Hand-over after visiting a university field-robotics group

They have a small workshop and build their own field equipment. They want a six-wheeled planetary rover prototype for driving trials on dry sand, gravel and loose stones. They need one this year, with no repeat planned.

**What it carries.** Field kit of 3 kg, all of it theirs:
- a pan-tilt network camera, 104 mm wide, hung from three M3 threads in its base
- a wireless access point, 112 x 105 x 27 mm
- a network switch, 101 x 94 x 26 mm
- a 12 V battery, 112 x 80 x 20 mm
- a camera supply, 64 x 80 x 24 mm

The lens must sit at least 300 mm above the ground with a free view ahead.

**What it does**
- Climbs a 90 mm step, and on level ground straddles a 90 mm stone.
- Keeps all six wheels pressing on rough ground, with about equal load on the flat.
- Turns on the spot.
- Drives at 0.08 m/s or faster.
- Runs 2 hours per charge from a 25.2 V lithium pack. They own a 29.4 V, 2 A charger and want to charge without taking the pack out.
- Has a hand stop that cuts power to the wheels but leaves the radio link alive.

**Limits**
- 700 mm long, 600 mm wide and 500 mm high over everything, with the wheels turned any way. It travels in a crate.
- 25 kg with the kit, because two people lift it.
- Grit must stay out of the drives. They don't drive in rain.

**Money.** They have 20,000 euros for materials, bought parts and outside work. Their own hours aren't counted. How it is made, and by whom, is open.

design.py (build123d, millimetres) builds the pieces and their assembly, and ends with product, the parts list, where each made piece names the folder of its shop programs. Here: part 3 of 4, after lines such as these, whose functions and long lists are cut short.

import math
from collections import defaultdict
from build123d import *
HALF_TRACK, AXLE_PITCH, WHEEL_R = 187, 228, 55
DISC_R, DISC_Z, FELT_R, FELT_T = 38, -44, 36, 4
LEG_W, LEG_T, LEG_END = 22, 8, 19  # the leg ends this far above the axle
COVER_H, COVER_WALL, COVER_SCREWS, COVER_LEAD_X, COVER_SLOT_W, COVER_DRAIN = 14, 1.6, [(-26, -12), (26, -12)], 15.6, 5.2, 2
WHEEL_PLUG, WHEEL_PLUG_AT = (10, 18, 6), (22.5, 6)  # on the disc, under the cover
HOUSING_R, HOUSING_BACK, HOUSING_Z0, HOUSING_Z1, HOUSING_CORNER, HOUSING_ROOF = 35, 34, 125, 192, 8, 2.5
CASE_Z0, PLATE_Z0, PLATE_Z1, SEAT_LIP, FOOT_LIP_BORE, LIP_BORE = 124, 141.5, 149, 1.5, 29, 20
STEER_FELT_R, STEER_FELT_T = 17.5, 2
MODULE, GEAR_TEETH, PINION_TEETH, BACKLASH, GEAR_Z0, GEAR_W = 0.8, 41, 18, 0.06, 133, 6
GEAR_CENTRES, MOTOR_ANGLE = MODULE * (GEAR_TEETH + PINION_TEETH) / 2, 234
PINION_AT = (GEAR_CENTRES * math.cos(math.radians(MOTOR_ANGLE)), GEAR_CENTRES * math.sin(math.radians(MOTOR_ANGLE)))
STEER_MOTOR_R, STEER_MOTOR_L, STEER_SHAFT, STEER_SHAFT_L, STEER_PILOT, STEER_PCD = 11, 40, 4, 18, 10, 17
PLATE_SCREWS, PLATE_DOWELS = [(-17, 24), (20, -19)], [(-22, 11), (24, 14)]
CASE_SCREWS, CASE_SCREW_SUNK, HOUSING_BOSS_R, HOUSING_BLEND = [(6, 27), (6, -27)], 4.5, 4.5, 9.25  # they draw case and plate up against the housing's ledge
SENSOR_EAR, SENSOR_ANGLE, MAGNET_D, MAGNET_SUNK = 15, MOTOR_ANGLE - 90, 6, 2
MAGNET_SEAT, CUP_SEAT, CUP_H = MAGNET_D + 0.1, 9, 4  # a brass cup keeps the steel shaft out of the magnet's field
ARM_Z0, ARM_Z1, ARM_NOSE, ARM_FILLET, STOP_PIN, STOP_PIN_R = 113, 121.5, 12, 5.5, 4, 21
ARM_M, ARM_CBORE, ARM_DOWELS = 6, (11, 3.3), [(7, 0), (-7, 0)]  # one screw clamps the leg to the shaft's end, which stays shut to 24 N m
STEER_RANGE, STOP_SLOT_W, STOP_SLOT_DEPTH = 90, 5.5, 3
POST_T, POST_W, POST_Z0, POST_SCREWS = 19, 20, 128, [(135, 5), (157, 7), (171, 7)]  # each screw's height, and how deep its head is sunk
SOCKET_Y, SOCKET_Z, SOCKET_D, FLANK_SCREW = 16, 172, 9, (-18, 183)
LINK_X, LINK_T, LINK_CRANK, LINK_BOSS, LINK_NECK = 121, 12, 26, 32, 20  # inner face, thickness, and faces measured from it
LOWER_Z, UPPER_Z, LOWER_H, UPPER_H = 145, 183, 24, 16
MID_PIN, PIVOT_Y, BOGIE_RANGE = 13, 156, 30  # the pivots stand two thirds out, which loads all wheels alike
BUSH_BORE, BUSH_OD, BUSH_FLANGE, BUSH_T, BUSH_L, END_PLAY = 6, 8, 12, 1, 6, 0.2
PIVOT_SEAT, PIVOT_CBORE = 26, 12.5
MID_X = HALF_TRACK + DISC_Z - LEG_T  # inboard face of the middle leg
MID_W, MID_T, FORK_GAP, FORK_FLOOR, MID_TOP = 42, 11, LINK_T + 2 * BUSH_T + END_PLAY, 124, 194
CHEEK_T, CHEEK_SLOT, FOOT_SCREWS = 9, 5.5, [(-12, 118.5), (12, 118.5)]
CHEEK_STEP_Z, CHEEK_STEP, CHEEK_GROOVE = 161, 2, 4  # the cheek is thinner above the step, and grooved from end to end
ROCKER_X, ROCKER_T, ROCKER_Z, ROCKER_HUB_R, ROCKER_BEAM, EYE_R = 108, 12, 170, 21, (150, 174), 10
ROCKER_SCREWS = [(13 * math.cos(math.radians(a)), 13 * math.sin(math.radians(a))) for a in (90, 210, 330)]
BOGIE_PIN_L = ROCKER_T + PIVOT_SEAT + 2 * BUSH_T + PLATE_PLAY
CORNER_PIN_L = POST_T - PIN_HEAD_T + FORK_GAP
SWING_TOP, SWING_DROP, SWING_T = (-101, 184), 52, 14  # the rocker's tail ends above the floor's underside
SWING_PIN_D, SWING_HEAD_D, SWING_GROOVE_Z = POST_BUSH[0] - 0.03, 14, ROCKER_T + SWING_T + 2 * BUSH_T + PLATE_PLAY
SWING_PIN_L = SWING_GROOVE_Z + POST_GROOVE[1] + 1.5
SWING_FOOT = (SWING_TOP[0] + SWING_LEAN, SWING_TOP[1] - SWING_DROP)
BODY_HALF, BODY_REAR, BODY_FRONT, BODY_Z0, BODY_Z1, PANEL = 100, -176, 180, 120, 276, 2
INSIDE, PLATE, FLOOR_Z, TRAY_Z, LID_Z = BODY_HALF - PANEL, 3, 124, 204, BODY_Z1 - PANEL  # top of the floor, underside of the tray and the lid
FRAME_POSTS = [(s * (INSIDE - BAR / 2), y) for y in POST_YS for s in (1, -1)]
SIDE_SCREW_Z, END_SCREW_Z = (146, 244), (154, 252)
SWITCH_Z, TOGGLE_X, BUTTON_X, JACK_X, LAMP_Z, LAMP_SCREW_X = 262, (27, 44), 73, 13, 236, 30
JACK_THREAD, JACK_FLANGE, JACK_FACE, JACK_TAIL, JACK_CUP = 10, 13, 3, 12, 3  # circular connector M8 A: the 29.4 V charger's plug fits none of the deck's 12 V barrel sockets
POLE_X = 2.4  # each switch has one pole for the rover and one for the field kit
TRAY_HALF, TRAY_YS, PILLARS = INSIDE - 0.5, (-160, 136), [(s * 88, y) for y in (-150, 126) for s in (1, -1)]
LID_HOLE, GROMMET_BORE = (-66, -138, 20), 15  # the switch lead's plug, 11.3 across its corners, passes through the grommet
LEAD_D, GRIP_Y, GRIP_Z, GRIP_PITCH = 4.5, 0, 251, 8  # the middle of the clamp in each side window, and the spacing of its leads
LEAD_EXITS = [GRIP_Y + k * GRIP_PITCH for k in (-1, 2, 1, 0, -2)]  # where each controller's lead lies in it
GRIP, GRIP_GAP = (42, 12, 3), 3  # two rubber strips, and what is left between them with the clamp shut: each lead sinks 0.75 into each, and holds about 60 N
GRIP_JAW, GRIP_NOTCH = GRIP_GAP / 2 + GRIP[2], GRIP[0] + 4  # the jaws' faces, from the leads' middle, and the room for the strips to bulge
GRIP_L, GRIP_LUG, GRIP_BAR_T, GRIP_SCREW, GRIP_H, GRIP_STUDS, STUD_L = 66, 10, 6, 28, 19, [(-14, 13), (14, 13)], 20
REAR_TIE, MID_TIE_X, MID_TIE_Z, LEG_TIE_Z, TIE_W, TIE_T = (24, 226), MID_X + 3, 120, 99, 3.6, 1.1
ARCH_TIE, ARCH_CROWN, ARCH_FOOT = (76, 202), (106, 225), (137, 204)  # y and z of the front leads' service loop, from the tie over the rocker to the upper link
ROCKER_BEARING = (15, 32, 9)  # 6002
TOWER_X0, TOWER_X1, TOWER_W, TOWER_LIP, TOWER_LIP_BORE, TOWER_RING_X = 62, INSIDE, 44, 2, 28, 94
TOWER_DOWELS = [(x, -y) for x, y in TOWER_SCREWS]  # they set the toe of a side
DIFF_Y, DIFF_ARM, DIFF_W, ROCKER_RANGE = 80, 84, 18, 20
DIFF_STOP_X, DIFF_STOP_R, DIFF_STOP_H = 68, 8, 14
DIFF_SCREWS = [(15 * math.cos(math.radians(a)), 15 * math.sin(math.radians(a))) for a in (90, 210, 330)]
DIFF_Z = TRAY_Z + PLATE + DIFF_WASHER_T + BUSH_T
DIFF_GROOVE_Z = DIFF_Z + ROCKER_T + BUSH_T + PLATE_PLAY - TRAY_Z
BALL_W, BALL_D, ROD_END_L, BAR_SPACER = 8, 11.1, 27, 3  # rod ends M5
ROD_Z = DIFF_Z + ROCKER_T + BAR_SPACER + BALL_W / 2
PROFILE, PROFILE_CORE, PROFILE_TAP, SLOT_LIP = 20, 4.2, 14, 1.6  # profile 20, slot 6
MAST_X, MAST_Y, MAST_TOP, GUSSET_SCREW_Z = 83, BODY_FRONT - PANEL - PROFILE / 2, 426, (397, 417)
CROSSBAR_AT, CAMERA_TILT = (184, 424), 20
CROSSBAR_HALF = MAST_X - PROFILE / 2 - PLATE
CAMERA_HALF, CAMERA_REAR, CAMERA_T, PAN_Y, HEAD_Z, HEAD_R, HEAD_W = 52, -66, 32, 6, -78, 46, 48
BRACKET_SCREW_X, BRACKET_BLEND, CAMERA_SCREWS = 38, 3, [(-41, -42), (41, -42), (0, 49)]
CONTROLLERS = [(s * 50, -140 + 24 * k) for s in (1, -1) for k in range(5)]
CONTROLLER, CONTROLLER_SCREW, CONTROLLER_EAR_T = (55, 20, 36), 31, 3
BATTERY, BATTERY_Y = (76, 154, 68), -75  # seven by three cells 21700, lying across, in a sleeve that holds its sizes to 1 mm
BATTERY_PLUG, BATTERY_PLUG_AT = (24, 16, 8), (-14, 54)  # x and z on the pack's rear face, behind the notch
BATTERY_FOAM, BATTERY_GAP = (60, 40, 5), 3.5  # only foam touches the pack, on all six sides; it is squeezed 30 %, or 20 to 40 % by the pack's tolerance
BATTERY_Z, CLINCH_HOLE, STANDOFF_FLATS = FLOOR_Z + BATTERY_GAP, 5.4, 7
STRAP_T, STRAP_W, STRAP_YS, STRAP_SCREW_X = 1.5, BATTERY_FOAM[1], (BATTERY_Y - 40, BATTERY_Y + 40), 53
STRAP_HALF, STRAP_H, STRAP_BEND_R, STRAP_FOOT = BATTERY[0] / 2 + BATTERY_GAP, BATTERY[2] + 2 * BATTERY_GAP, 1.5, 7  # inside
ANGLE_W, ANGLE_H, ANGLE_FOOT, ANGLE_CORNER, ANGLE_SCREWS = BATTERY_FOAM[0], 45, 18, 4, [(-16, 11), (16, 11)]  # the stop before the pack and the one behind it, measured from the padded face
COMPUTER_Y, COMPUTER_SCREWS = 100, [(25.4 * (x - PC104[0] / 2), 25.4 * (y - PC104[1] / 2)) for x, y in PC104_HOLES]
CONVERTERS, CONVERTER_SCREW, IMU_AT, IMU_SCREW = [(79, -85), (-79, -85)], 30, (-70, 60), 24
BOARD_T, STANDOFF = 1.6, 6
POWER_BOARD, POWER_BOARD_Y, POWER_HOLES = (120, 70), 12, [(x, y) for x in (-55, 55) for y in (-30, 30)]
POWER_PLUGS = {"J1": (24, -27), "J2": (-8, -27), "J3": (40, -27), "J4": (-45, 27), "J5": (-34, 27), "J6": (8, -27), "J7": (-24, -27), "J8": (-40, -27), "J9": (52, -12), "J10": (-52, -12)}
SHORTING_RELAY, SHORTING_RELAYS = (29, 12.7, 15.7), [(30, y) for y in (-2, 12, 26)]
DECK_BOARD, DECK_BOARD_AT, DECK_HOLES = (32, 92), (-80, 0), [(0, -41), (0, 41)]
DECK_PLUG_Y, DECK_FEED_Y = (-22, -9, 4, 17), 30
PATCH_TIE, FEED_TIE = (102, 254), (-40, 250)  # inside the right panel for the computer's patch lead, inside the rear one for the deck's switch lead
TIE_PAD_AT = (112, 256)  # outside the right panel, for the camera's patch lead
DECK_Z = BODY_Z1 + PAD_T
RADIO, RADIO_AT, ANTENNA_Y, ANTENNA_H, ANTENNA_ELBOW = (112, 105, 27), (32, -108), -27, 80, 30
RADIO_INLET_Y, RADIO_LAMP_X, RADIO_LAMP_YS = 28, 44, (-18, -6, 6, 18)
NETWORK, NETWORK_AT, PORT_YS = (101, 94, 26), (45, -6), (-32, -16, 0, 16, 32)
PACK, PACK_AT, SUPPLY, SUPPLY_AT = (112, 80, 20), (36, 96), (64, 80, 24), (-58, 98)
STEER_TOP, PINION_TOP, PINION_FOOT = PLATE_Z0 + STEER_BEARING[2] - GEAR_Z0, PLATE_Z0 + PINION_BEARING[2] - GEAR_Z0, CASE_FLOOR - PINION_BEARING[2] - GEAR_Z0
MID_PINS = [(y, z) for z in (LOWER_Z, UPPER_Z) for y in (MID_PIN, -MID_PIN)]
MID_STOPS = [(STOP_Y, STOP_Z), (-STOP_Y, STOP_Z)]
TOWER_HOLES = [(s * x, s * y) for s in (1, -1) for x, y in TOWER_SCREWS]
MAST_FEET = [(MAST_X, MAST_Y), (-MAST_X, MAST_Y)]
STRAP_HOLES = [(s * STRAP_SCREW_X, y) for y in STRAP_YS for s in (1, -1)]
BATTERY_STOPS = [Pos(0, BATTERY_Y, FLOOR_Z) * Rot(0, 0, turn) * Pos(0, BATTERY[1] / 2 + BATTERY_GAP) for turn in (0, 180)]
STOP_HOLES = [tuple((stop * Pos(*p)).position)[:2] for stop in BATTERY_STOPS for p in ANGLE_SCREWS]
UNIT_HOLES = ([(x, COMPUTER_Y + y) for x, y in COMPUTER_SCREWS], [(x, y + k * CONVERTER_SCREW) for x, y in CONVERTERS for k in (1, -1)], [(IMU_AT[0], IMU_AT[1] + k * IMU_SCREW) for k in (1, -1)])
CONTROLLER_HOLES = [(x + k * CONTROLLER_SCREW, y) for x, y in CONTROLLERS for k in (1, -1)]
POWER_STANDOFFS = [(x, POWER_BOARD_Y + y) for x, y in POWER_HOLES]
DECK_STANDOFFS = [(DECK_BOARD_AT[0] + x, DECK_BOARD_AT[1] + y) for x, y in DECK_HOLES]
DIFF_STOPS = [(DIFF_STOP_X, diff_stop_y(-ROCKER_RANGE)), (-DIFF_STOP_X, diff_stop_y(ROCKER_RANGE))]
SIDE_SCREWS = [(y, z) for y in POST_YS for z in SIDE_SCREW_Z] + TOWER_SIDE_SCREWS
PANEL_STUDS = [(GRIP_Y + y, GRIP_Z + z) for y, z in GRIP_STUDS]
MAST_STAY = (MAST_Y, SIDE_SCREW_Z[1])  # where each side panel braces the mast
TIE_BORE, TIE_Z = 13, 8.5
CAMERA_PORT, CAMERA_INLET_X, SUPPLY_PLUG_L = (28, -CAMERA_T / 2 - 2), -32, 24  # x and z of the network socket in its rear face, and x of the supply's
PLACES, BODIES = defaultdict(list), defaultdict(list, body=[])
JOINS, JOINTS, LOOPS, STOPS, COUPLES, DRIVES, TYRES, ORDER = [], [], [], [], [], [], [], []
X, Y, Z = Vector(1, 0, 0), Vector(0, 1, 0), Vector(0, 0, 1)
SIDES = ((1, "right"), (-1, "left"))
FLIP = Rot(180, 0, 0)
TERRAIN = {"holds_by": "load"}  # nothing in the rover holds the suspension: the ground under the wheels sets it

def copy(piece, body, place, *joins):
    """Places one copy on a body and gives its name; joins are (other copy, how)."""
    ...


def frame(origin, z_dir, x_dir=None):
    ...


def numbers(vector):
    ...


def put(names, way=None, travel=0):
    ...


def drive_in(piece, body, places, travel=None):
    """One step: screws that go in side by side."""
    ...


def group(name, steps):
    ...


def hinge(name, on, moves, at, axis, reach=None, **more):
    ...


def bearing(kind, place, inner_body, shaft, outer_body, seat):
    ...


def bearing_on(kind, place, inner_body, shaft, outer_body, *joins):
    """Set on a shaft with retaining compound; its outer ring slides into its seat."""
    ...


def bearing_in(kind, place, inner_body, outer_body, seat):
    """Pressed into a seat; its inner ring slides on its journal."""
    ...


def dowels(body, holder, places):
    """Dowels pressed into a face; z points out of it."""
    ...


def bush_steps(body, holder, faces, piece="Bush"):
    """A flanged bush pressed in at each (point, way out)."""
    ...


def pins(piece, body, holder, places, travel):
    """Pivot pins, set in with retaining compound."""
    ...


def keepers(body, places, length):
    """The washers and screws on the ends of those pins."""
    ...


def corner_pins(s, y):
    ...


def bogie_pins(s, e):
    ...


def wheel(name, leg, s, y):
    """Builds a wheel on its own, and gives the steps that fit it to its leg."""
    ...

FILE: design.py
def corner(name, s, y):
    """A steering unit with its post, leg and wheel."""
    post, leg, rotor, out = f"{name} post", f"{name} leg", f"{name} pinion", X * s
    axis = frame((s * HALF_TRACK, y, 0), Z, out)
    at = lambda z, x=0, y=0: axis * Pos(x, y, z)
    lag = MOTOR_ANGLE % (360 / GEAR_TEETH)
    meshed = Rot(0, 0, MOTOR_ANGLE + 180 + (lag * GEAR_TEETH + 180) / PINION_TEETH)
    motor_place = at(PLATE_Z1, *PINION_AT) * Rot(0, 0, MOTOR_ANGLE) * FLIP
    housing, plate, case_ = copy("Steering housing", post, at(HOUSING_Z0)), copy("Motor plate", post, at(PLATE_Z0)), copy("Gear case", post, at(CASE_Z0))
    shaft, arm = copy("Steering shaft", leg, at(GEAR_Z0)), copy("Corner leg", leg, at(WHEEL_R))
    motor, output = copy("Steering motor", post, motor_place), copy("Steering motor shaft", rotor, at(PLATE_Z1, *PINION_AT) * meshed * FLIP)
    pinion_place = at(GEAR_Z0, *PINION_AT) * meshed
    pinion, sensor = copy("Pinion", rotor, pinion_place), at(PLATE_Z1) * Rot(0, 0, SENSOR_ANGLE)
    motor_plate = group(f"{name} motor plate", [
        put(plate),
        put(bearing("Steering", at(PLATE_Z0), leg, shaft, post, plate), -Z, 10),
        put([motor, output], Z, 22),
        drive_in("Screw M2x10", post, [motor_place * p * Pos(0, 0, PLATE_Z1 - PLATE_Z0) for p in PolarLocations(STEER_PCD / 2, 3)], 14)])
    straddled = group(rotor, [
        put(pinion),
        put(bearing_on("Pinion", pinion_place * Pos(0, 0, PINION_FOOT), rotor, pinion, post), -Z, 6),
        put(bearing_on("Pinion", at(PLATE_Z0, *PINION_AT), rotor, pinion, post, (plate, "glue")), Z, 6)])  # bonded in its seat too, this one locates the pinion
    spindle = group(f"{name} steering shaft", [
        put(shaft),
        dowels(leg, shaft, [at(ARM_Z1, *p) * FLIP for p in ARM_DOWELS]),
        put(cup := copy("Magnet cup", leg, at(GEAR_Z0 + STEER_TOP - CUP_H), (shaft, "glue")), Z, 6),
        put(copy("Magnet", leg, at(GEAR_Z0 + STEER_TOP - MAGNET_SUNK), (cup, "glue")), Z, 5)])  # magnetised across its diameter
    fork = group(f"{name} leg", [put(arm), put(copy("Stop pin", leg, at(CASE_Z0 + STOP_SLOT_DEPTH - 0.5, -STOP_PIN_R), (arm, "press")), Z, 12)])
    gear = group(f"{name} steering gear", [
        put(case_),
        put(bearing("Foot", at(CASE_Z0 + SEAT_LIP), leg, shaft, post, case_), Z, 20),
        dowels(post, case_, [at(PLATE_Z0, *p) for p in PLATE_DOWELS]),
        put(spindle, Z, 32),
        put(straddled, Z, 20),
        put(motor_plate, Z, 22),
        drive_in("Screw M3x12", post, [at(PLATE_Z1, *p) for p in PLATE_SCREWS]),
        put(copy("Angle sensor", post, sensor), Z, 45),
        drive_in("Screw M2x8", post, [sensor * Pos(k * SENSOR_EAR, 0, 2) for k in (1, -1)]),
        put(copy("Steering felt", post, at(CASE_Z0 - STEER_FELT_T), (case_, "glue")), -Z, 8),
        put(fork, -Z, 16),
        drive_in("Button screw M6x12", leg, [at(ARM_Z0 + ARM_CBORE[1]) * FLIP])])
    back = -HOUSING_BACK - POST_T
    upright = copy("Corner post", post, at(LOWER_Z, back))
    pinned = group(post, [put(upright), pins("Corner pin", post, upright, corner_pins(s, y), CORNER_PIN_L + 3)])
    ties = [copy("Cable tie", post, at(HOUSING_Z1, 10 - HOUSING_BACK, k * 17), (housing, "glue")) for k in (1, -1)]
    socket = frame(at(SOCKET_Z, -HOUSING_BACK, SOCKET_Y).position, -out, -Y * s)
    hinge(f"{name} steering", post, leg, at(GEAR_Z0).position, Z, (-STEER_RANGE, STEER_RANGE))
    hinge(rotor, post, rotor, pinion_place.position, Z)
    COUPLES.append({"follows": rotor, "drive": f"{name} steering", "ratio": -GEAR_TEETH / PINION_TEETH, "between": [pinion, shaft]})
    DRIVES.append({"joint": f"{name} steering", "by": [motor, output], "rated": 2, "peak": 4, "speed": 60})  # 198:1 and 41:18
    return group(f"{name} corner", [
        put(housing),
        put(copy("Steering socket", post, socket, (housing, "snap")), -out, 14),
        *[drive_in("Button screw M3x5", post, [at(FLANK_SCREW[1], FLANK_SCREW[0], k * HOUSING_R) * Rot(-90 * k, 0, 0)]) for k in (1, -1)],
        put(gear, -Z, 70),
        drive_in("Screw M4x30", post, [at(CASE_Z0 + CASE_SCREW_SUNK, *p) * FLIP for p in CASE_SCREWS], 38),
        put(pinned, -out, 10),
        drive_in("Screw M4x20", post, [at(z, back + sunk) * Rot(0, -90, 0) for z, sunk in POST_SCREWS], 30),
        put(ties, Z, 5),
        *wheel(name, leg, s, y),
        {"put": [copy("Leg tie", leg, frame(at(LEG_TIE_Z, DISC_Z - LEG_T / 2).position, Z * s * y, out), (arm, "tie"))], "in_place": "tied"}])


def flat(s, x, thickness):
    """The place of a plate that is drawn in the flat and stands along the rover, from x outboard."""
    return frame((x if s > 0 else -x - thickness, 0, 0), X, Y)


def linkage(s, side):
    """One side: the rocker's shaft, and the steps that fit rocker, swing link and centre post, and then four links with three legs."""
    out, spot = X * s, lambda x, y, z: Vector(s * x, y, z)
    rocker, middle, post, swing = (f"{side} {n}" for n in ("rocker", "middle leg", "centre post", "swing link"))
    pivot = lambda piece, body, x, points, way, travel: drive_in(piece, body, [frame(spot(x, *p), way) for p in points], travel)
    swing_x = ROCKER_X + ROCKER_T + BUSH_T
    foot, top = spot(swing_x + (s < 0) * SWING_T, *SWING_FOOT), spot(swing_x + (s < 0) * SWING_T, *SWING_TOP)
    swinging = copy("Swing link", swing, frame(foot, X, top - foot))
    faces = [(spot(swing_x + k * SWING_T, *p), out * (2 * k - 1)) for p in (SWING_FOOT, SWING_TOP) for k in (0, 1)]
    swung = group(swing, [put(swinging), *bush_steps(swing, swinging, faces, "Post bush")])
    shaft_place = frame(spot(ROCKER_X, 0, ROCKER_Z), out, Y * s)
    beam, shaft = copy("Rocker", rocker, flat(s, ROCKER_X, ROCKER_T)), copy("Rocker shaft", rocker, shaft_place)
    centre = copy("Centre post", post, flat(s, ROCKER_X, ROCKER_T))

    def swing_pivot(body, holder, point):
        """The steps that set a pin with retaining compound, and later its circlip."""
        place = frame(spot(ROCKER_X, *point), out)
        pin = copy("Swing pin", body, place, (holder, "glue"))
        return put(pin, -out, SWING_PIN_L + 3), put(copy("Post circlip", body, place * Pos(0, 0, SWING_GROOVE_Z), (pin, "snap")), out, 6)

    (foot_pin, foot_clip), (top_pin, top_clip) = swing_pivot(rocker, beam, SWING_FOOT), swing_pivot(post, centre, SWING_TOP)
    pinned = group(post, [put(centre), pins("Bogie pin", post, centre, bogie_pins(s, -1), BOGIE_PIN_L + 3), top_pin])
    rocking = group(rocker, [
        put(beam),
        pins("Bogie pin", rocker, beam, bogie_pins(s, 1), BOGIE_PIN_L + 3),
        foot_pin,
        put(swung, out, 22),
        foot_clip,
        put(pinned, -out, 45),
        top_clip])
    leg_place, cheek_x = frame(spot(MID_X, 0, 0), Z, out), MID_X + MID_T + FORK_GAP
    fork = copy("Middle leg", middle, leg_place)
    middle_pins, links = [frame(spot(MID_X, *p), out) for p in MID_PINS], {}
    steps = [put(fork),
             pins("Corner pin", middle, fork, middle_pins, CORNER_PIN_L + 3),
             put(copy("Cable tie", middle, frame(spot(MID_TIE_X, MID_W / 2, MID_TIE_Z), Y, X), (fork, "glue")), Y, 5)]
    for e, end in ((1, "front"), (-1, "rear")):
        for level, z, height in (("lower", LOWER_Z, LOWER_H), ("upper", UPPER_Z, UPPER_H)):
            name = f"{side} {end} {level} link"
            links[end, level] = bar = copy(f"{level.title()} link", name, frame(spot(LINK_X, e * MID_PIN, z), Z * s * e, out))
            seats = ((MID_PIN, LINK_CRANK, LINK_CRANK + LINK_T), (PIVOT_Y, 0, PIVOT_SEAT), (AXLE_PITCH, 0, LINK_T))
            own = [put(bar), *bush_steps(name, bar, [f for y, x0, x1 in seats for f in ((spot(LINK_X + x0, e * y, z), -out), (spot(LINK_X + x1, e * y, z), out))])]
            if level == "upper":
                own.append(put(copy("Cable tie", name, Pos(spot(LINK_X + 16, e * (PIVOT_Y - 4), z + height / 2)), (bar, "glue")), Z, 5))
            steps.append(put(group(name, own), out, 30))
    sleeves = [copy("Stop sleeve", middle, frame(spot(MID_X + MID_T, *p), out)) for p in MID_STOPS]
    cheek = copy("Middle cheek", middle, frame(spot(cheek_x, 0, 0), Z, out))
    steps += [
        put(sleeves, out, 20),
        put(cheek, out, 10),
        pivot("Button screw M4x20", middle, cheek_x + CHEEK_T, FOOT_SCREWS, out, 24),
        pivot("Button screw M4x30", middle, cheek_x + CHEEK_T - CHEEK_STEP, MID_STOPS, out, 34),
        *keepers(middle, middle_pins, CORNER_PIN_L),
        put([copy("Tie block", middle, frame(spot(cheek_x + CHEEK_T, k * 12, 130.5), out, Y), (cheek, "glue")) for k in (1, -1)], out, 5)]
    for e, end in ((1, "front"), (-1, "rear")):
        name, lower, upper = f"{side} {end}", f"{side} {end} lower link", f"{side} {end} upper link"
        eyes = lambda y: [(e * y, LOWER_Z), (e * y, UPPER_Z)]
        if e > 0:
            hinge(f"{side} bogies", rocker, lower, spot(LINK_X, *eyes(PIVOT_Y)[0]), X, (-BOGIE_RANGE, BOGIE_RANGE), **TERRAIN)
            hinge(upper, rocker, upper, spot(LINK_X, *eyes(PIVOT_Y)[1]), X)
            hinge(middle, lower, middle, spot(cheek_x, *eyes(MID_PIN)[0]), X)
            LOOPS.append({"between": [upper, middle], "at": numbers(spot(cheek_x, *eyes(MID_PIN)[1])), "axis": numbers(X)})
        else:
            hinge(lower, middle, lower, spot(cheek_x, *eyes(MID_PIN)[0]), X)
            hinge(upper, middle, upper, spot(cheek_x, *eyes(MID_PIN)[1]), X)
            hinge(post, lower, post, spot(LINK_X, *eyes(PIVOT_Y)[0]), X)
            LOOPS.append({"between": [upper, post], "at": numbers(spot(LINK_X, *eyes(PIVOT_Y)[1])), "axis": numbers(X)})
        hinge(f"{name} post", lower, f"{name} post", spot(LINK_X, *eyes(AXLE_PITCH)[0]), X)
        LOOPS.append({"between": [upper, f"{name} post"], "at": numbers(spot(LINK_X, *eyes(AXLE_PITCH)[1])), "axis": numbers(X)})
        steps += [put(corner(name, s, e * AXLE_PITCH), out, 40), *keepers(f"{name} post", corner_pins(s, e * AXLE_PITCH), CORNER_PIN_L)]
    hinge(swing, rocker, swing, spot(swing_x, *SWING_FOOT), X)
    LOOPS.append({"between": [swing, post], "at": numbers(spot(swing_x, *SWING_TOP)), "axis": numbers(X)})
    STOPS.extend({"joint": f"{side} bogies", "at": k * BOGIE_RANGE, "between": [links["front", level], sleeves[0]]} for k, level in ((1, "lower"), (-1, "upper")))
    bogies = group(f"{side} bogies", steps + wheel(f"{side} middle", middle, s, 0))
    return (shaft, [put(rocking, out, 10), drive_in("Screw M4x16", rocker, [shaft_place * Pos(*p, ROCKER_T) for p in ROCKER_SCREWS])],
            [put(bogies, out, 35), *keepers(rocker, bogie_pins(s, 1), BOGIE_PIN_L), *keepers(post, bogie_pins(s, -1), BOGIE_PIN_L)])


def tower(s, side, shaft):
    out, width = X * s, ROCKER_BEARING[2]
    at = lambda x: frame((s * x, 0, ROCKER_Z), out)
    block_ = copy("Tower", "body", frame((s * TOWER_X1, 0, ROCKER_Z), Z, out))
    return group(f"{side} tower", [
        put(block_),
        dowels("body", block_, [Pos(s * x, s * y, FLOOR_Z) * FLIP for x, y in TOWER_DOWELS]),
        put(bearing_in("Rocker", at(TOWER_X0 + TOWER_LIP), f"{side} rocker", "body", block_), out, 36),
        put(copy("Tower spacer", "body", at(TOWER_X0 + TOWER_LIP + width)), out, 28),
        put(bearing_in("Rocker", at(TOWER_RING_X - width), f"{side} rocker", "body", block_), out, 16),
        put(copy("Bore circlip", "body", at(TOWER_RING_X), (block_, "snap")), out, 6),
        put(shaft, out, 42),
        put(copy("Shaft circlip", f"{side} rocker", at(TOWER_X0 + TOWER_LIP) * FLIP, (shaft, "snap")), -out, 6)])


def differential():
    """The crossbar on the tray, its stops, and a ball-ended rod to each rocker's horn."""
    top = TRAY_Z + PLATE
    bar = copy("Differential bar", "differential", Pos(0, DIFF_Y, DIFF_Z))
    post, stops = copy("Differential post", "body", Pos(0, DIFF_Y, TRAY_Z)), [copy("Differential stop", "body", Pos(*p, top)) for p in DIFF_STOPS]
    hinge("differential", "body", "differential", Vector(0, DIFF_Y, DIFF_Z), Z)
    STOPS.extend({"joint": "right rocker", "at": k * ROCKER_RANGE, "between": [bar, stop]} for k, stop in zip((-1, 1), stops))
    on_tray = [
        put(post, -Z, 26),
        drive_in("Button screw M4x8", "body", [Pos(x, DIFF_Y + y, top) for x, y in DIFF_SCREWS]),
        put(copy("Post washer", "body", Pos(0, DIFF_Y, top)), Z, 22),
        put(group("differential bar", [put(bar), *bush_steps("differential", bar, [((0, DIFF_Y, DIFF_Z), -Z), ((0, DIFF_Y, DIFF_Z + ROCKER_T), Z)], "Post bush")]), Z, 22),
        put(copy("Post circlip", "body", Pos(0, DIFF_Y, TRAY_Z + DIFF_GROOVE_Z), (post, "snap")), Z, 6),
        put(stops, Z, 5),
        drive_in("Button screw M5x25", "body", [Pos(*p, top + DIFF_STOP_H) for p in DIFF_STOPS]),
        drive_in("Lock nut M5", "body", [Pos(*p, TRAY_Z) * FLIP for p in DIFF_STOPS], 10)]
    coupled = []
    for s, side in SIDES:
        rod, rocker, out = f"{side} rod", f"{side} rocker", X * s
        front, rear = frame((s * DIFF_ARM, DIFF_Y, ROD_Z), Y, X), frame((s * DIFF_ARM, 0, ROD_Z), -Y, Z)
        whole = group(rod, [
            put(copy("Threaded rod", rod, frame((s * DIFF_ARM, DIFF_Y / 2 + 22.5, ROD_Z), Y))),
            *[step for eye, body, way in ((front, "differential", Y), (rear, rocker, -Y)) for step in (
                put(copy("Jam nut", rod, eye * Pos(0, 0, -ROD_END_L) * FLIP), way, 15),
                put([copy("Rod end", rod, eye), copy("Rod end ball", body, eye)], way, 12))]])
        if s > 0:  # the left rocker follows through the rods, the other way
            hinge(rocker, "body", rocker, Vector(ROCKER_X, 0, ROCKER_Z), X, (-ROCKER_RANGE, ROCKER_RANGE), **TERRAIN)
        else:
            hinge(rocker, "body", rocker, Vector(-ROCKER_X, 0, ROCKER_Z), X)
        JOINTS.append({"name": rod, "type": "ball", "on": "differential", "moves": rod, "at": numbers(front.position), "axis": numbers(Y)})
        LOOPS.append({"between": [rod, rocker], "type": "ball", "at": numbers(rear.position)})
        coupled += [
            put(copy("Short spacer", "differential", Pos(s * DIFF_ARM, DIFF_Y, DIFF_Z + ROCKER_T)), Z, 5),
            put(whole, (Z - out).normalized(), 30),
            drive_in("Screw M5x20", "differential", [Pos(front.position + Z * BALL_W / 2)]),
            put(copy("Long spacer", rocker, frame(rear.position + out * BALL_W / 2, out)), Z, 15),
            drive_in("Screw M5x40", rocker, [frame(rear.position - out * BALL_W / 2, -out)])]
    return on_tray, coupled


def slot_nut(point, normal, groove):
    return copy("Hammer nut", "body", frame(Vector(point) - normal * SLOT_LIP, normal, groove))


def battery(floor):
    """The pack on two foam pads, between two padded stops and under two padded straps. It is charged in place, and comes out for service at the rear."""
    pad = lambda holder, place: put(copy("Battery foam", "body", place, (holder, "glue")), Plane(place).z_dir, 6)
    nuts = lambda holder, places: put([copy("Clinch nut", "body", p, (holder, "press")) for p in places], Z, 4)
    screws = lambda points: drive_in("Button screw M4x8", "body", [Pos(*p, FLOOR_Z - PLATE) * FLIP for p in points])
    stops, straps = [], []
    for end, place in zip(("front", "rear"), BATTERY_STOPS):
        stop = copy("Battery stop", "body", place)
        stops.append(group(f"{end} battery stop", [
            put(stop),
            nuts(stop, [place * Pos(*p, PANEL) for p in ANGLE_SCREWS]),
            pad(stop, place * Pos(0, 0, ANGLE_H - BATTERY_FOAM[1] / 2) * Rot(90, 0, 0))]))
    for end, y in zip(("rear", "front"), STRAP_YS):
        strap = copy("Battery strap", "body", Pos(0, y, FLOOR_Z))
        straps.append(group(f"{end} battery strap", [
            put(strap),
            nuts(strap, [Pos(s * STRAP_SCREW_X, y, FLOOR_Z + STRAP_T) for s, _ in SIDES]),
            pad(strap, Pos(0, y, FLOOR_Z + STRAP_H) * FLIP),
            *[pad(strap, frame((s * STRAP_HALF, y, FLOOR_Z + STRAP_H / 2), X * -s, Z)) for s, _ in SIDES]]))
    return [
        *[pad(floor, Pos(0, y, FLOOR_Z)) for y in STRAP_YS],
        put(stops[0], Z, 10),
        screws(STOP_HOLES[:2]),
        put(copy("Main battery", "body", Pos(0, BATTERY_Y, BATTERY_Z)), -Y, 30),
        put(stops[1], -Y, 10),
        screws(STOP_HOLES[2:]),
        *[put(strap, Z, STRAP_H) for strap in straps],
        screws(STRAP_HOLES)]


def body_frame(towers, on_tray):
    """Floor, main battery, computer, towers, tray, posts and side panels."""
    under = lambda points, z: [Pos(*p, z) * FLIP for p in points]
    floor, bottom, top = copy("Floor", "body", Pos(0, 0, FLOOR_Z - PLATE)), FLOOR_Z - PLATE, TRAY_Z + PLATE
    standing = lambda piece, points: put([copy(piece, "body", Pos(*p, FLOOR_Z)) for p in points], Z, 10)
    tray = group("tray", [
        put(copy("Tray", "body", Pos(0, 0, TRAY_Z))),
        put([copy("Motor controller", "body", Pos(x, y, top) * Rot(0, 0, 180 * (x < 0))) for x, y in CONTROLLERS], Z, 10),
        drive_in("Button screw M3x6", "body", [Pos(*p, top + CONTROLLER_EAR_T) for p in CONTROLLER_HOLES]),
        drive_in("Standoff", "body", [Pos(*p, top) for p in POWER_STANDOFFS], 8),
        *on_tray])
    steps = [
        put(floor),
        put(towers[0], Z, 10), put(towers[1], Z, 10),
        standing("Mast upright", MAST_FEET),
        drive_in("Button screw M5x12", "body", under(TOWER_HOLES + MAST_FEET, bottom)),
        standing("Frame post", FRAME_POSTS),
        standing("Pillar", PILLARS),
        drive_in("Button screw M4x10", "body", under(FRAME_POSTS + PILLARS, bottom)),
        standing("Computer", [(0, COMPUTER_Y)]),
        standing("Converter 12 V", CONVERTERS[1:]),
        standing("Converter 5 V", CONVERTERS[:1]),
        put(copy("Inertial sensor", "body", Pos(*IMU_AT, FLOOR_Z) * Rot(0, 0, 90)), Z, 10),
        drive_in("Button screw M3x8", "body", under(sum(UNIT_HOLES, []), bottom)),
        *battery(floor),
        put(tray, Z, 20),
        drive_in("Button screw M5x12", "body", [Pos(*p, top) for p in TOWER_HOLES]),
        drive_in("Button screw M4x10", "body", [Pos(*p, top) for p in PILLARS])]
    for s, side in SIDES:
        panel = copy("Side panel", "body", flat(s, INSIDE, PANEL))
        studded = group(f"{side} panel", [
            put(panel),
            put([copy("Clinch stud", "body", frame((s * BODY_HALF, *p), X * -s), (panel, "press")) for p in PANEL_STUDS], X * s, STUD_L + 3)])
        stay = Vector(s * (MAST_X + PROFILE / 2), *MAST_STAY)
        steps += [put(slot_nut(stay, X * s, Z), Z, MAST_TOP + 5 - stay.Z),
                  put(studded, X * s, 20),
                  drive_in("Panel screw M4x10", "body", [frame((s * BODY_HALF, *p), X * s) for p in SIDE_SCREWS]),
                  put(copy("Mast spacer", "body", frame(stay, X * s)), Y, 16),
                  drive_in("Panel screw M4x12", "body", [frame((s * BODY_HALF, *MAST_STAY), X * s)])]
        if s > 0:
            steps += [put(copy("Tie pad", "body", frame((BODY_HALF, *TIE_PAD_AT), X, Y), (panel, "glue")), X, 5),
                      put(copy("Cable tie", "body", frame((INSIDE, *PATCH_TIE), -X, Z), (panel, "glue")), -X, 5)]
    return steps


def lead_clamp(s, side):
    """Inside a side window: the leads are laid under the block, and the bar is drawn up on them."""
    inward, width = X * -s, GRIP[1]
    jaw = lambda k: frame((s * (INSIDE - width / 2), GRIP_Y, GRIP_Z + k * GRIP_JAW), Z * -k, Y)
    upper = copy("Grip block", "body", flat(s, INSIDE - width, width) * Pos(GRIP_Y, GRIP_Z))
    lower = copy("Grip bar", "body", frame(jaw(-1).position, -Y, X))
    upper, lower = [group(f"{side} {name}", [put(holder), put(copy("Cable grip", "body", jaw(k), (holder, "glue")), Z * -k, 10)])
                    for name, holder, k in (("grip block", upper, 1), ("grip bar", lower, -1))]
    return [
        put(upper, inward, STUD_L),
        drive_in("Lock nut M3", "body", [frame((s * (INSIDE - width), *p), inward) for p in PANEL_STUDS], 8),
        put(lower, inward, STUD_L + width),
        drive_in("Screw M3x16", "body", [jaw(-1) * Pos(k * GRIP_SCREW, 0, GRIP_LUG) for k in (1, -1)])]


def power_board():
    level = TRAY_Z + PLATE + STANDOFF
    bare = copy("Power board", "body", Pos(0, POWER_BOARD_Y, level))
    relays = [copy("Shorting relay", "body", Pos(x, POWER_BOARD_Y + y, level + BOARD_T), (bare, "solder")) for x, y in SHORTING_RELAYS]
    return [put(group("power board", [put(bare), put(relays, Z, 10)]), Z, 65),
            drive_in("Button screw M3x5", "body", [Pos(*p, level + BOARD_T) for p in POWER_STANDOFFS])]


def end_panels():
    rear, front = frame((0, BODY_REAR + PANEL, 0), -Y, X), frame((0, BODY_FRONT, 0), -Y, X)
    back = copy("Rear panel", "body", rear)
    on_back = lambda x: rear * Pos(x, SWITCH_Z, PANEL)
    toggles = [copy("Toggle switch", "body", on_back(x)) for x in TOGGLE_X]
    switched = group("rear panel", [
        put(back),
        put(copy("Cable tie", "body", rear * Pos(*REAR_TIE, PANEL) * Rot(0, 0, 90), (back, "glue")), -Y, 5),
        put(copy("Cable tie", "body", rear * Pos(*FEED_TIE) * FLIP * Rot(0, 0, 90), (back, "glue")), Y, 5),
        put(copy("Charge jack", "body", on_back(JACK_X)), -Y, 18),
        put(copy("Jack nut", "body", on_back(JACK_X) * Pos(0, 0, -PANEL) * FLIP), Y, 15),
        put(toggles, Y, 20),
        put([copy("Toggle nut", "body", on_back(x)) for x in TOGGLE_X], -Y, 18),
        put(copy("Stop button", "body", on_back(BUTTON_X)), -Y, 26),
        put(copy("Button nut", "body", on_back(BUTTON_X) * Pos(0, 0, -PANEL) * FLIP), Y, 24)])
    lit = group("front panel", [
        put(copy("Front panel", "body", front)),
        put(copy("Lamp", "body", frame((0, BODY_FRONT, LAMP_Z), Y, X)), Y, 10),
        drive_in("Button screw M4x10", "body", [frame((k * LAMP_SCREW_X, BODY_FRONT - PANEL, LAMP_Z), -Y) for k in (1, -1)])])
    spots = [(x, z) for x, _ in MAST_FEET for z in END_SCREW_Z]
    return [
        put(switched, -Y, 30),
        drive_in("Panel screw M4x10", "body", [rear * Pos(x, z, PANEL) for x, _ in FRAME_POSTS[:2] for z in END_SCREW_Z]),
        *[put(slot_nut((x, BODY_FRONT - PANEL, z), Y, Z), Z, MAST_TOP + 5 - z) for x, z in spots],
        put(lit, Y, 10),
        drive_in("Panel screw M4x6", "body", [frame((x, BODY_FRONT, z), Y) for x, z in spots])]

def deck():
    """The lid, and the field kit on it. No lead is tied to it: those from body and mast unplug on the deck, and it slides off to the rear."""
    lid = copy("Lid", "body", Pos(0, 0, LID_Z))
    fitted = group("lid", [
        put(lid),
        drive_in("Standoff", "body", [Pos(*p, BODY_Z1) for p in DECK_STANDOFFS], 8),
        drive_in("Lock nut M3", "body", [Pos(*p, LID_Z) * FLIP for p in DECK_STANDOFFS], 8)])
    steps = [put(fitted, Z, 180), drive_in("Panel screw M4x10", "body", [Pos(*p, BODY_Z1) for p in FRAME_POSTS]),
             put(copy("Grommet", "body", Pos(*LID_HOLE[:2], BODY_Z1), (lid, "snap")), Z, 6)]
    units = {}
    for piece, at in (("Access point", RADIO_AT), ("Network switch", NETWORK_AT), ("Extra battery", PACK_AT), ("Camera supply", SUPPLY_AT)):
        pad = copy("Hook-and-loop pad", "body", Pos(*at, BODY_Z1), (lid, "glue"))
        units[piece] = copy(piece, "body", Pos(*at, DECK_Z), (pad, "glue"))  # it peels off its hook-and-loop pad
        cover = [copy("Access point cover", "body", Pos(*at, DECK_Z))] if piece == "Access point" else []
        steps += [put(pad, Z, 5), put([units[piece], *cover], Z, 30)]
    for piece, unit, at, way in (("Red plug", "Access point", RADIO_PORT, -X), ("Red plug", "Network switch", NETWORK_PORTS[4], X),
                                 ("White plug", "Network switch", NETWORK_PORTS[2], X), ("Black plug", "Network switch", NETWORK_PORTS[3], X)):
        steps.append(put(copy(piece, "body", frame(at, way, Y), (units[unit], "press")), way, 16))  # held by its latch
    steps.append(put(copy("Supply plug", "body", frame(RADIO_INLET, -X), (units["Access point"], "press")), -X, 12))
    level = BODY_Z1 + STANDOFF
    bare = copy("Deck board", "body", Pos(*DECK_BOARD_AT, level))
    plugs = [copy("Deck plug", "body", Pos(DECK_BOARD_AT[0], DECK_BOARD_AT[1] + y, level + BOARD_T), (bare, "solder")) for y in DECK_PLUG_Y]
    return steps + [
        put(group("deck board", [put(bare), put(plugs, Z, 10)]), Z, 10),
        drive_in("Button screw M3x5", "body", [Pos(*p, level + BOARD_T) for p in DECK_STANDOFFS])]


def mast():
    """Crossbar, gussets, bracket and the pan-tilt camera."""
    hung, inner = CAMERA * Pos(0, 0, PANEL), MAST_X - PROFILE / 2
    up, ahead = Plane(CAMERA).z_dir, Plane(CAMERA).y_dir
    nuts = [(hung * Pos(k * BRACKET_SCREW_X, 0, 0)).position for k in (1, -1)]
    steps = [put(copy("Mast crossbar", "body", CAMERA * Pos(-CROSSBAR_HALF, 0, PANEL + PROFILE / 2) * Rot(0, 90, 0))),
             *[put(slot_nut(p, -up, X), X * k, 40) for k, p in zip((1, -1), nuts)],
             put(copy("Camera bracket", "body", CAMERA), -up, 10),
             drive_in("Button screw M4x6", "body", [CAMERA * Pos(k * BRACKET_SCREW_X, 0, 0) * FLIP for k in (1, -1)])]
    head = group("mast head", steps)
    steps = [put(slot_nut((s * inner, MAST_Y, z), X * -s, Z), Z, 35) for z in GUSSET_SCREW_Z for s, _ in SIDES]
    for s, _ in SIDES:
        steps += [put(copy("Gusset", "body", flat(s, CROSSBAR_HALF, PLATE)), X * -s, 5),
                  drive_in("Button screw M4x8", "body", [frame((s * CROSSBAR_HALF, MAST_Y, z), X * -s) for z in GUSSET_SCREW_Z])]
    steps += [put(head, up, 45), *[drive_in("Button screw M5x12", "body", [frame((s * inner, *CROSSBAR_AT), X * s)]) for s, _ in SIDES]]
    pan, tilt = CAMERA * Pos(0, PAN_Y, 0), CAMERA * Pos(0, PAN_Y, HEAD_Z)
    base, yoke, eye = copy("Camera base", "body", CAMERA), copy("Camera yoke", "camera pan", pan), copy("Camera head", "camera tilt", tilt)
    hinge("camera pan", "body", "camera pan", (CAMERA * Pos(0, PAN_Y, -CAMERA_T)).position, up, (-170, 170))
    hinge("camera tilt", "camera pan", "camera tilt", tilt.position, X, (-90, 10))
    DRIVES.extend([{"joint": "camera pan", "by": [base, yoke], "rated": 0.1, "peak": 0.2, "speed": 90}, {"joint": "camera tilt", "by": [yoke, eye], "rated": 0.1, "peak": 0.2, "speed": 70}])
    return steps + [
        put([copy("Profile cap", "body", Pos(*p, MAST_TOP), (f"Mast upright-{k + 1}", "press")) for k, p in enumerate(MAST_FEET)], Z, 10),
        put([base, yoke, eye], -up, 8),
        drive_in("Button screw M3x8", "body", [hung * Pos(*p, 0) for p in CAMERA_SCREWS]),
        put(copy("Supply plug", "body", frame(CAMERA_INLET, -ahead), (base, "press")), -ahead, 12),
        put(copy("White plug", "body", frame(CAMERA_SOCKET, -ahead, X), (base, "press")), -ahead, 16)]  # held by its latch


CAMERA = Location((0, *CROSSBAR_AT), (CAMERA_TILT, 0, 0)) * Pos(0, 0, -PROFILE / 2 - PANEL)  # the camera's top face
CAMERA_SOCKET = (CAMERA * Pos(CAMERA_PORT[0], CAMERA_REAR, CAMERA_PORT[1])).position
CAMERA_INLET = (CAMERA * Pos(CAMERA_INLET_X, CAMERA_REAR, CAMERA_PORT[1])).position
BATTERY_SOCKET = frame((BATTERY_PLUG_AT[0], BATTERY_Y - BATTERY[1] / 2, BATTERY_Z + BATTERY_PLUG_AT[1]), -Y, X)
RADIO_PORT = Vector(RADIO_AT[0] - RADIO[0] / 2, RADIO_AT[1] - 2, DECK_Z + 13)
RADIO_INLET = Vector(RADIO_PORT.X, RADIO_AT[1] + RADIO_INLET_Y, RADIO_PORT.Z)
NETWORK_PORTS = [Vector(NETWORK_AT[0] + NETWORK[0] / 2, NETWORK_AT[1] + y, DECK_Z + 13) for y in PORT_YS]


def lay_out():
    on_tray, coupled = differential()
    shafts, rockers, bogies = zip(*[linkage(s, side) for s, side in SIDES])
    steps = body_frame([tower(s, side, shaft) for (s, side), shaft in zip(SIDES, shafts)], on_tray)
    steps += sum(rockers, []) + coupled + [step for s, side in SIDES for step in lead_clamp(s, side)] + power_board() + end_panels() + sum(bogies, []) + deck() + mast()
    ORDER.extend(steps)


def copies(piece, shape):
    return [type(shape)(shape.wrapped.Moved(place.wrapped)) for place in PLACES[piece]]  # place * shape, without copying the solid


# ======================================================================== Cables
# Rails
#   Battery  21 to 29.4 V (25.2 nominal), 15 Ah, behind the pack's own protection board: its plug > power board J1. All that it feeds is rated
#            for 30 V or more. A 2 A charger reaches it through the M8 charge jack, J8, the diode D3 and the 3 A fuse F3, so the jack is dead.
#   Logic    battery voltage, 1.1 A: 4 A fuse F2 > J7 > main toggle; then J2 > 5 V converter (computer, 2.4 A; inertial sensor
#            by USB), and J6 > kit toggle > 12 V converter (lamp, 0.75 A).
#   Motors   battery voltage, 5 A running, 9 A peak: 10 A fuse F1 > relay K1 > relay K2 > J3 > both rows of controllers, looped from one to the next.
#            K1 and K3 close first, and fill the controllers' capacitors (about 2.2 mF) through 3.3 ohm: 8.9 A at most, for contacts of 16 A.
#            K2 bridges K3 and the resistor about 0.12 s (16 time constants) later, on about 1 V. D4 clamps what the motors feed back at about 40 V.
#            K4 to K6 short the six drive motors' windings (J9, J10) through their resting contacts. The controllers limit the current if these close while they still drive.
#            All six coils run on the logic rail, in series with the stop button (J4) and a transistor that stays on only while the computer
#            sends 5 V pulses (J5): main toggle, stop button and watchdog each open two contacts in series. J5's third core tells the computer
#            the voltage between them; if that shows a welded contact, or under 18 V while the contacts are closed, it reports this and sends no pulses.
#   Kit      12 V, 1.9 A, from the extra battery alone, which has its own charge socket: deck board J5 > 3 A fuse > J1 > second poles of
#            both toggles > access point and network switch; and on through the stop button's second pole to the camera's 13 V supply.
#   Run time, on 85 % of the charge: 12.75 Ah / (5 + 1.1 A) = 2.1 h for the rover, and 4.25 Ah / 1.9 A = 2.2 h for the kit.
#   No plug fits another of the power board's sockets; a deck plug in the wrong place meets an unused pin.
# Drives
#   Six wheel motors (0.9 A peak) with encoders: a controller and one 8-core lead each to the plug under the wheel's cover.
#   Four steering motors (0.5 A peak) with Hall sensors and angle sensors: a controller and one 12-core lead each to the
#   housing's socket, and two short leads inside. One CAN bus links the computer to all ten. There are no brakes; with motor power off, the wheel motors' windings are shorted.
#   The camera drives its own pan and tilt, and is commanded over the white patch lead.
def lead(d, finish, *route, mirror=1):
    """A cable through points; a body's name holds for the points after it. It runs smoothly, and square to its ends."""
    body, stops = "body", []
    for item in route:
        if isinstance(item, str):
            body = item
        else:
            x, y, z = item
            stops.append((body, Vector(mirror * x, y, z)))
    legs = [b[1] - a[1] for a, b in zip(stops, stops[1:])]
    ways = [legs[0], *(a * b.length ** 2 + b * a.length ** 2 for a, b in zip(legs, legs[1:])), legs[-1]]
    return {"d": d, "finish": finish, "through": [[on, numbers(p), numbers(way.normalized())] for (on, p), way in zip(stops, ways)]}


def band(cable, k, d=8, finish="white plastic", length=TIE_W):
    on, point, way = cable["through"][k]
    return lead(d, finish, on, *[Vector(point) + Vector(way) * (end * length / 2) for end in (-1, 1)])


def leg_harness(s, side):
    """From one row of controllers, out through the side window and along the links."""
    black, top, rocker = "black rubber", TRAY_Z + PLATE + CONTROLLER[2], f"{side} rocker"
    tie_x, tie_z, inner = HALF_TRACK + 10 - HOUSING_BACK, HOUSING_Z1 + TIE_Z, HALF_TRACK + DISC_Z - LEAD_D / 2 - 0.1
    (plug_y, plug_z), plug_half = WHEEL_PLUG_AT, WHEEL_PLUG[1] / 2
    link_tie = lambda e, k: [(LINK_X + 16 + 2.8 * k, e * (PIVOT_Y - 4 + j), UPPER_Z + UPPER_H / 2 + TIE_Z) for j in (-5, 5)]
    into_wheel = lambda y, e: [(inner, y + e * u, WHEEL_R + h) for u, h in ((COVER_LEAD_X, 34), (plug_y - 1.5, plug_z + plug_half + 4), (plug_y - 0.5, plug_z + plug_half))]
    plug = lambda y: (HALF_TRACK - HOUSING_BACK - 4, y + s * SOCKET_Y, SOCKET_Z + 8)

    def out_of_body(k):
        y, lane, exit_y = CONTROLLERS[k][1], 54 + 4.5 * k, LEAD_EXITS[k]
        run = [(lane, y + 22, 264), *[(lane, exit_y - 34, 264)] * (k < 3), (lane + 5, exit_y - 10, 259)] if k < 4 else [(67, y + 6, 258), (73, exit_y - 7, 256)]
        return [(66, y, top), (66, y, top + 4), *run, *[(x, exit_y, GRIP_Z) for x in (INSIDE - GRIP[1] - 1, INSIDE - GRIP[1] / 2, INSIDE, BODY_HALF + 2)]]

    def service_loop(k):
        """An arch before the front link's tie, which pays out as that tie swings forward with the drooping wheel."""
        tied = link_tie(1, k)
        x = tied[0][0]
        return [(x - 7, *ARCH_TIE), (x - 3, *ARCH_CROWN), f"{front} upper link", (x - 1, *ARCH_FOOT), *tied]

    def round_housing(e, name):
        """An arch for the link's swing, and a loop for the steering's. On the leg it keeps inside the circle that the raised link leaves free."""
        y = e * AXLE_PITCH
        return [f"{name} post", (143, y - e * 46, 222), (tie_x - 1, y - e * 22, tie_z), (tie_x, y + e * 22, tie_z), (tie_x, y + e * 58, 190), (tie_x + 2, y + e * 82, 160), (tie_x + 3, y + e * 76, 128),
                (tie_x - 1, y + e * 54, 119), f"{name} leg", (152, y + e * 33, 119), (145, y + e * 20, 115), (inner, y + e * (LEG_W + LEAD_D + 0.2) / 2, LEG_TIE_Z), *into_wheel(y, e)]

    def to_socket(e, name):
        ahead = plug(e * AXLE_PITCH)[1] * e
        return [f"{name} post", (134, e * (ahead - 30), 212), (143, e * (ahead - 9), 209), Vector(plug(e * AXLE_PITCH)) + Z * 10, plug(e * AXLE_PITCH)]

    front, rear = f"{side} front", f"{side} rear"
    routes = [  # each hangs slack enough for rocker and bogies at their stops together
        [*out_of_body(4), (122, -15, 246), rocker, (135, -10, 221), (135, -32, 197), (135, -76, 203), (138, -118, 207), f"{rear} upper link", *link_tie(-1, 1), *round_housing(-1, rear)],
        [*out_of_body(3), (124, 5, 247), f"{side} middle leg", (139, 44, 228), (140, 84, 190), (133, 84, 150), (135, 56, 144), (138, 35, 139), (138, 28, MID_TIE_Z + 5), (138, 26, MID_TIE_Z - 5),
         *into_wheel(0, 1)],
        [*out_of_body(2), (121, 13, 245), rocker, (131, 21, 214), (132, 50, 186), *service_loop(1), *round_housing(1, front)],
        [*out_of_body(1), (118, 22, 246), rocker, (125, 30, 215), (125, 54, 191), *service_loop(-1), *to_socket(1, front)]]
    if s > 0:  # the right rear steering lead leaves by the rear window
        tied = [(REAR_TIE[0] + k, BODY_REAR - TIE_Z, REAR_TIE[1]) for k in (-5, 5)]
        routes.append([(66, -140, top), (66, -140, top + 4), (50, -138, 263), (16, -138, 258), (-6, -152, 246), (-9, BODY_REAR + 2, 237), (2, -185, 229), *tied, (60, -192, 217), (96, -196, 216),
                       f"{rear} post", (110, -205, 192), (106, -227, 171), (108, -249, 183), (122, -245, 208), (141, -223, 210), Vector(plug(-AXLE_PITCH)) + Z * 10, plug(-AXLE_PITCH)])
    else:
        routes.append([*out_of_body(0), (119, -7, 245), rocker, (128, -8, 219), (128, -36, 197), (129, -78, 206), (132, -118, 208), f"{rear} upper link", *link_tie(-1, -1), *to_socket(-1, rear)])
    leads = [lead(LEAD_D, "#aab0ba plastic" if s > 0 and route in (routes[0], routes[-1]) else black, *route, mirror=s) for route in routes]
    leads += [band(leads[k], point) for k, point in ((0, 8), (0, 11), (2, 10), (2, 12))]
    if s > 0:
        leads += [band(leads[4], 5, 9, "chrome", 16), band(leads[4], 9)]
    for y, e, name in ((AXLE_PITCH, 1, front), (0, 1, f"{side} middle"), (-AXLE_PITCH, -1, rear)):  # each wheel motor's own lead, from the plug to its encoder end
        tail = [(plug_y - 1, plug_z - plug_half, 0), (plug_y - 2.5, plug_z - plug_half - 5, 0), (12, -17, 2), (3, -17, 4), (-3, -10.5, 5)]
        leads.append(lead(2.5, black, f"{name} leg", *[(inner - back, y + e * u, WHEEL_R + h) for u, h, back in tail], mirror=s))
    for e, name in ((1, front), (-1, rear)):  # inside each housing: socket to motor and to angle sensor, long enough to draw the gear out
        at = lambda x, y, z: (s * (HALF_TRACK + x), e * AXLE_PITCH + s * y, z)
        start = [f"{name} post", at(2 - HOUSING_BACK, SOCKET_Y, SOCKET_Z), at(-21, SOCKET_Y, SOCKET_Z)]
        leads += [lead(2, black, *start, at(2, 16, 180), at(22, 5, 182), at(19, -12, 183), at(3, -18, 183), at(-3.9, -19, 183)),
                  lead(2, black, *start, at(2, 16, 168), at(22, 5, 166), at(18, -12, 172), at(5, -4, 174), at(0, 3, 164), at(0, 3, PLATE_Z1 + 9))]
    return leads


def body_wiring():
    red, black, grey = "#d8382c plastic", "black rubber", "#9a9ea4 plastic"
    level, top = TRAY_Z + PLATE + STANDOFF + BOARD_T, TRAY_Z + PLATE + CONTROLLER[2]
    pole = lambda k: [(BATTERY_SOCKET * Pos(BATTERY_PLUG[0] / 2 + run, 3.6 * k, BATTERY_PLUG[2] / 2)).position for run in (0, 4)]
    tab = lambda x, k, deep=17, side=-1: [(x + side * POLE_X, BODY_REAR + PANEL + deep + run, SWITCH_Z + k) for run in (6, 0)]

    def terminal(name, dx=0):
        x, y = POWER_PLUGS[name]
        return [(x + dx, POWER_BOARD_Y + y, level + 16), (x + dx, POWER_BOARD_Y + y, level)]

    (main, kit), splice = TOGGLE_X, (0, -138, 264)
    out_5, out_12, in_5, in_12 = [[(x, y + k * 28, FLOOR_Z + 28), (x, y + k * 28, FLOOR_Z + 36)] for k in (1, -1) for x, y in CONVERTERS]
    leads = [
        lead(3.2, red, *pole(1), (16, -162, 177), (18, -168, 156), (2, -168, 141), (-20, -167, 143), (-33, -167, 168), (-28, -167, 218), (-12, -148, 244),
             (6, -70, 250), (19, -26, 248), *terminal("J1", -3.6)),
        lead(3.2, black, *pole(-1), (18, -158, 178), (25, -165, 194), (14, -167, 218), (2, -146, 238), (12, -70, 246), (26, -26, 249), *terminal("J1", 3.6)),
        lead(2.4, red, *tab(main, 4)[::-1], (10, -128, 266), (-12, -70, 260), (-25, -26, 252), *terminal("J7", -2.5)),
        lead(2.4, red, *tab(main, -4)[::-1], (12, -130, 256), (-8, -70, 255), (-20, -26, 250), *terminal("J7", 2.5)),
        lead(4, black, (JACK_X, BODY_REAR + JACK_TAIL + JACK_CUP, SWITCH_Z), (JACK_X, -153, SWITCH_Z), (-4, -126, 268), (-24, -70, 266), (-38, -26, 254), *terminal("J8")),
        lead(3, black, *tab(BUTTON_X, 3, 21)[::-1], (52, -120, 269), (10, -50, 266), (-36, 26, 256), *terminal("J4")),
        lead(3, red, *terminal("J6")[::-1], (12, -28, 254), (30, -80, 268), (40, -130, 268), *tab(kit, 4)),
        lead(3, red, *tab(kit, -4)[::-1], (26, -128, 254), (-2, -98, 236), (-4, -84, 212), (-17, -80, 200), (-44, -82, 199), (-72, -104, 186), *in_12[::-1]),
        lead(3, red, *terminal("J2")[::-1], (-6, -30, 244), (2, -52, 236), (4, -64, 212), (17, -72, 200), (44, -80, 199), (72, -104, 186), *in_5[::-1]),
        lead(3, black, *out_5, (66, -48, 176), (51, -24, 178), (49, 4, 178), (34, 30, 174), (8, 48, 162), (4, 58, FLOOR_Z + 40), (4, 58, FLOOR_Z + 34)),
        lead(3, black, *out_12, (-66, -48, 176), (-51, -24, 181), (-48, 10, 184), (-40, 110, 186), (-16, 152, 204), (0, 164, LAMP_Z - 8), (0, BODY_FRONT - 6, LAMP_Z), (0, BODY_FRONT, LAMP_Z)),
        lead(3, black, (*IMU_AT, FLOOR_Z + 22), (*IMU_AT, FLOOR_Z + 30), (-52, 58, FLOOR_Z + 48), (-18, 58, FLOOR_Z + 50), (-5, 58, FLOOR_Z + 39), (-5, 58, FLOOR_Z + 34)),
        lead(3, grey, (0, 137, FLOOR_Z + 38), (0, 136, 172), (0, 122, 200), (0, 118, 230), (-12, 90, 252), (-31, 52, 250), *terminal("J5")),
        lead(2, red, *tab(main, -4, side=1)[::-1], ((main + kit) / 2 + POLE_X, -144, SWITCH_Z - 4), *tab(kit, -4, side=1)),
        lead(3, black, *tab(BUTTON_X, 3, 21, 1)[::-1], (62, -130, 269), (30, -124, 270), splice),
        lead(2, red, *tab(kit, 4, side=1)[::-1], (34, -132, 264), splice),
        lead(3, black, *tab(main, 4, side=1)[::-1], (20, -136, 266), splice, (-18, -158, 255),  # three cores to the deck board, for the switches' second poles
             *[(FEED_TIE[0] + k, BODY_REAR + PANEL + TIE_Z, FEED_TIE[1]) for k in (8, -6)], (-62, -153, 253), (*LID_HOLE[:2], LID_Z - 6), (*LID_HOLE[:2], BODY_Z1 + 5), (-72, -126, 299),
             (-85, -80, 305), (-88, -30, 312), (-84, 18, 314), (DECK_BOARD_AT[0], DECK_FEED_Y, 296), (DECK_BOARD_AT[0], DECK_FEED_Y, BODY_Z1 + STANDOFF + BOARD_T))]
    for s, _ in SIDES:
        ys = [y for _, y in CONTROLLERS[:5]][::-1]
        leads.append(lead(3, red, *terminal("J9" if s > 0 else "J10")[::-1], (56 * s, -20, 247), (60 * s, ys[0] + 4, top + 11), (60 * s, ys[0], top)))
        leads += [lead(4, black, *terminal("J3")[::-1], *([(37, -24, 254)] if s > 0 else [(28, -20, 256), (-16, -28, 258)]), (31 * s, ys[0] + 4, top + 11), (31 * s, ys[0], top)),
                  lead(3, grey, (24, 137, FLOOR_Z + 38), (24, 136, 172), (26 * s, 122, 200), (30 * s, 118, 230), (40 * s, 90, 254), (46 * s, -24, 256), (46 * s, ys[0] + 2, top + 7), (46 * s, ys[0], top))]
        for x, d, finish, count in ((31, 3, black, 5), (46, 3, grey, 5), (60, 3, red, 3)):  # supply, bus and the wheel motors' shorting leads, looped from controller to controller
            leads += [lead(d, finish, (x, a, top), (x, a, top + 2), (x, (a + b) / 2, top + 14), (x, b, top + 2), (x, b, top), mirror=s) for a, b in zip(ys, ys[1:count])]
    return leads


def deck_wiring():
    black, boot = "black rubber", 20
    tail = lambda socket, way: [socket + way * boot, socket + way * (boot + 3)]
    plug = lambda k: [(DECK_BOARD_AT[0], DECK_BOARD_AT[1] + DECK_PLUG_Y[k], BODY_Z1 + STANDOFF + BOARD_T + 22 + rise) for rise in (0, 3)]
    ahead = Plane(CAMERA).y_dir
    inlet = CAMERA_INLET - ahead * SUPPLY_PLUG_L
    network_x, supply_top = NETWORK_AT[0] - NETWORK[0] / 2, DECK_Z + SUPPLY[2]
    ferrite, hank = [(-45, 68, 322), (-39, 91, 338)], [(-56, 66, 316), (-57, 60, 352)]
    camera = lead(6, "#f2f2ee plastic", *tail(NETWORK_PORTS[2], X), (134, 8, 282), (118, 48, 271), (110, 84, 259), (BODY_HALF + 9, *TIE_PAD_AT), (107, 145, 272), (90, 151, 330), (87, 151, 374),
                  (80, 134, 394), (58, 100, 378), (38, 82, 360), *tail(CAMERA_SOCKET, -ahead)[::-1])
    return [
        lead(6, "#e03a2a rubber", *tail(RADIO_PORT, -X), (-62, -96, 298), (-48, -52, 305), (-14, -8, 324), (34, -4, 322), (92, -8, 312), (132, -2, 296), (140, 18, 290), *tail(NETWORK_PORTS[4], X)[::-1]),
        camera,
        band(camera, 5, finish="#e0c838 plastic"),
        lead(4.5, black, *tail(NETWORK_PORTS[3], X), (130, 24, 284), (118, 46, 268), (106, 58, 252), (95, 72, 250),
             *[(INSIDE - TIE_Z, PATCH_TIE[0] + k, PATCH_TIE[1]) for k in (-8, 6)], (70, 128, 254), (16, 130, 250), (-14, 123, 228), (-18, 122, 200), (-24, 136, 174), (-24, 137, FLOOR_Z + 38)),
        lead(16, "#b9b6d6 plastic", (113, 36, 274), (111, 54, 264)),
        lead(3, black, *plug(0), (-78, -36, 318), (-76, -58, 302), (-66, -77, 291), *[RADIO_INLET - X * (SUPPLY_PLUG_L + run) for run in (3, 0)]),
        lead(3, black, *plug(1), (-70, -4, 322), (-44, 4, 312), (network_x - 10, 10, DECK_Z + 13), (network_x, 10, DECK_Z + 13)),
        lead(3, black, *plug(2), (-74, 14, 324), (-60, 36, 312), (-56, 48, DECK_Z + 13), (-56, SUPPLY_AT[1] - SUPPLY[1] / 2, DECK_Z + 12)),
        lead(4, black, *plug(3), (-66, 32, 320), (-20, 52, 312), (60, 50, 304), (102, 60, 298), (108, 100, 296), (96, 144, 300), (60, 152, 296), (40, 144, DECK_Z + 10), (40, PACK_AT[1] + PACK[1] / 2, DECK_Z + 10)),
        lead(3, black, (-56, 68, supply_top), hank[0]),
        lead(13, black, *hank),  # the spare length of the camera's supply lead, tied in a hank
        lead(3, black, hank[0], (-53, 60, 308), (-48, 58, 313), ferrite[0]),
        lead(17, black, *ferrite),  # the ferrite on the camera's supply lead
        lead(3, black, ferrite[1], inlet - ahead * 4, inlet)]


def cables():
    return [c for s, side in SIDES for c in leg_harness(s, side)] + body_wiring() + deck_wiring()


# ======================================================================== Parts list
def made(folder, material, finish, **more):
    return {"folder": folder, "material": material, "finish": finish, **more}


def bought(name, material=None, finish=None, grams=None, **more):
    return {k: v for k, v in {"bought": name, "material": material, "finish": finish, "grams": grams, **more}.items() if v}
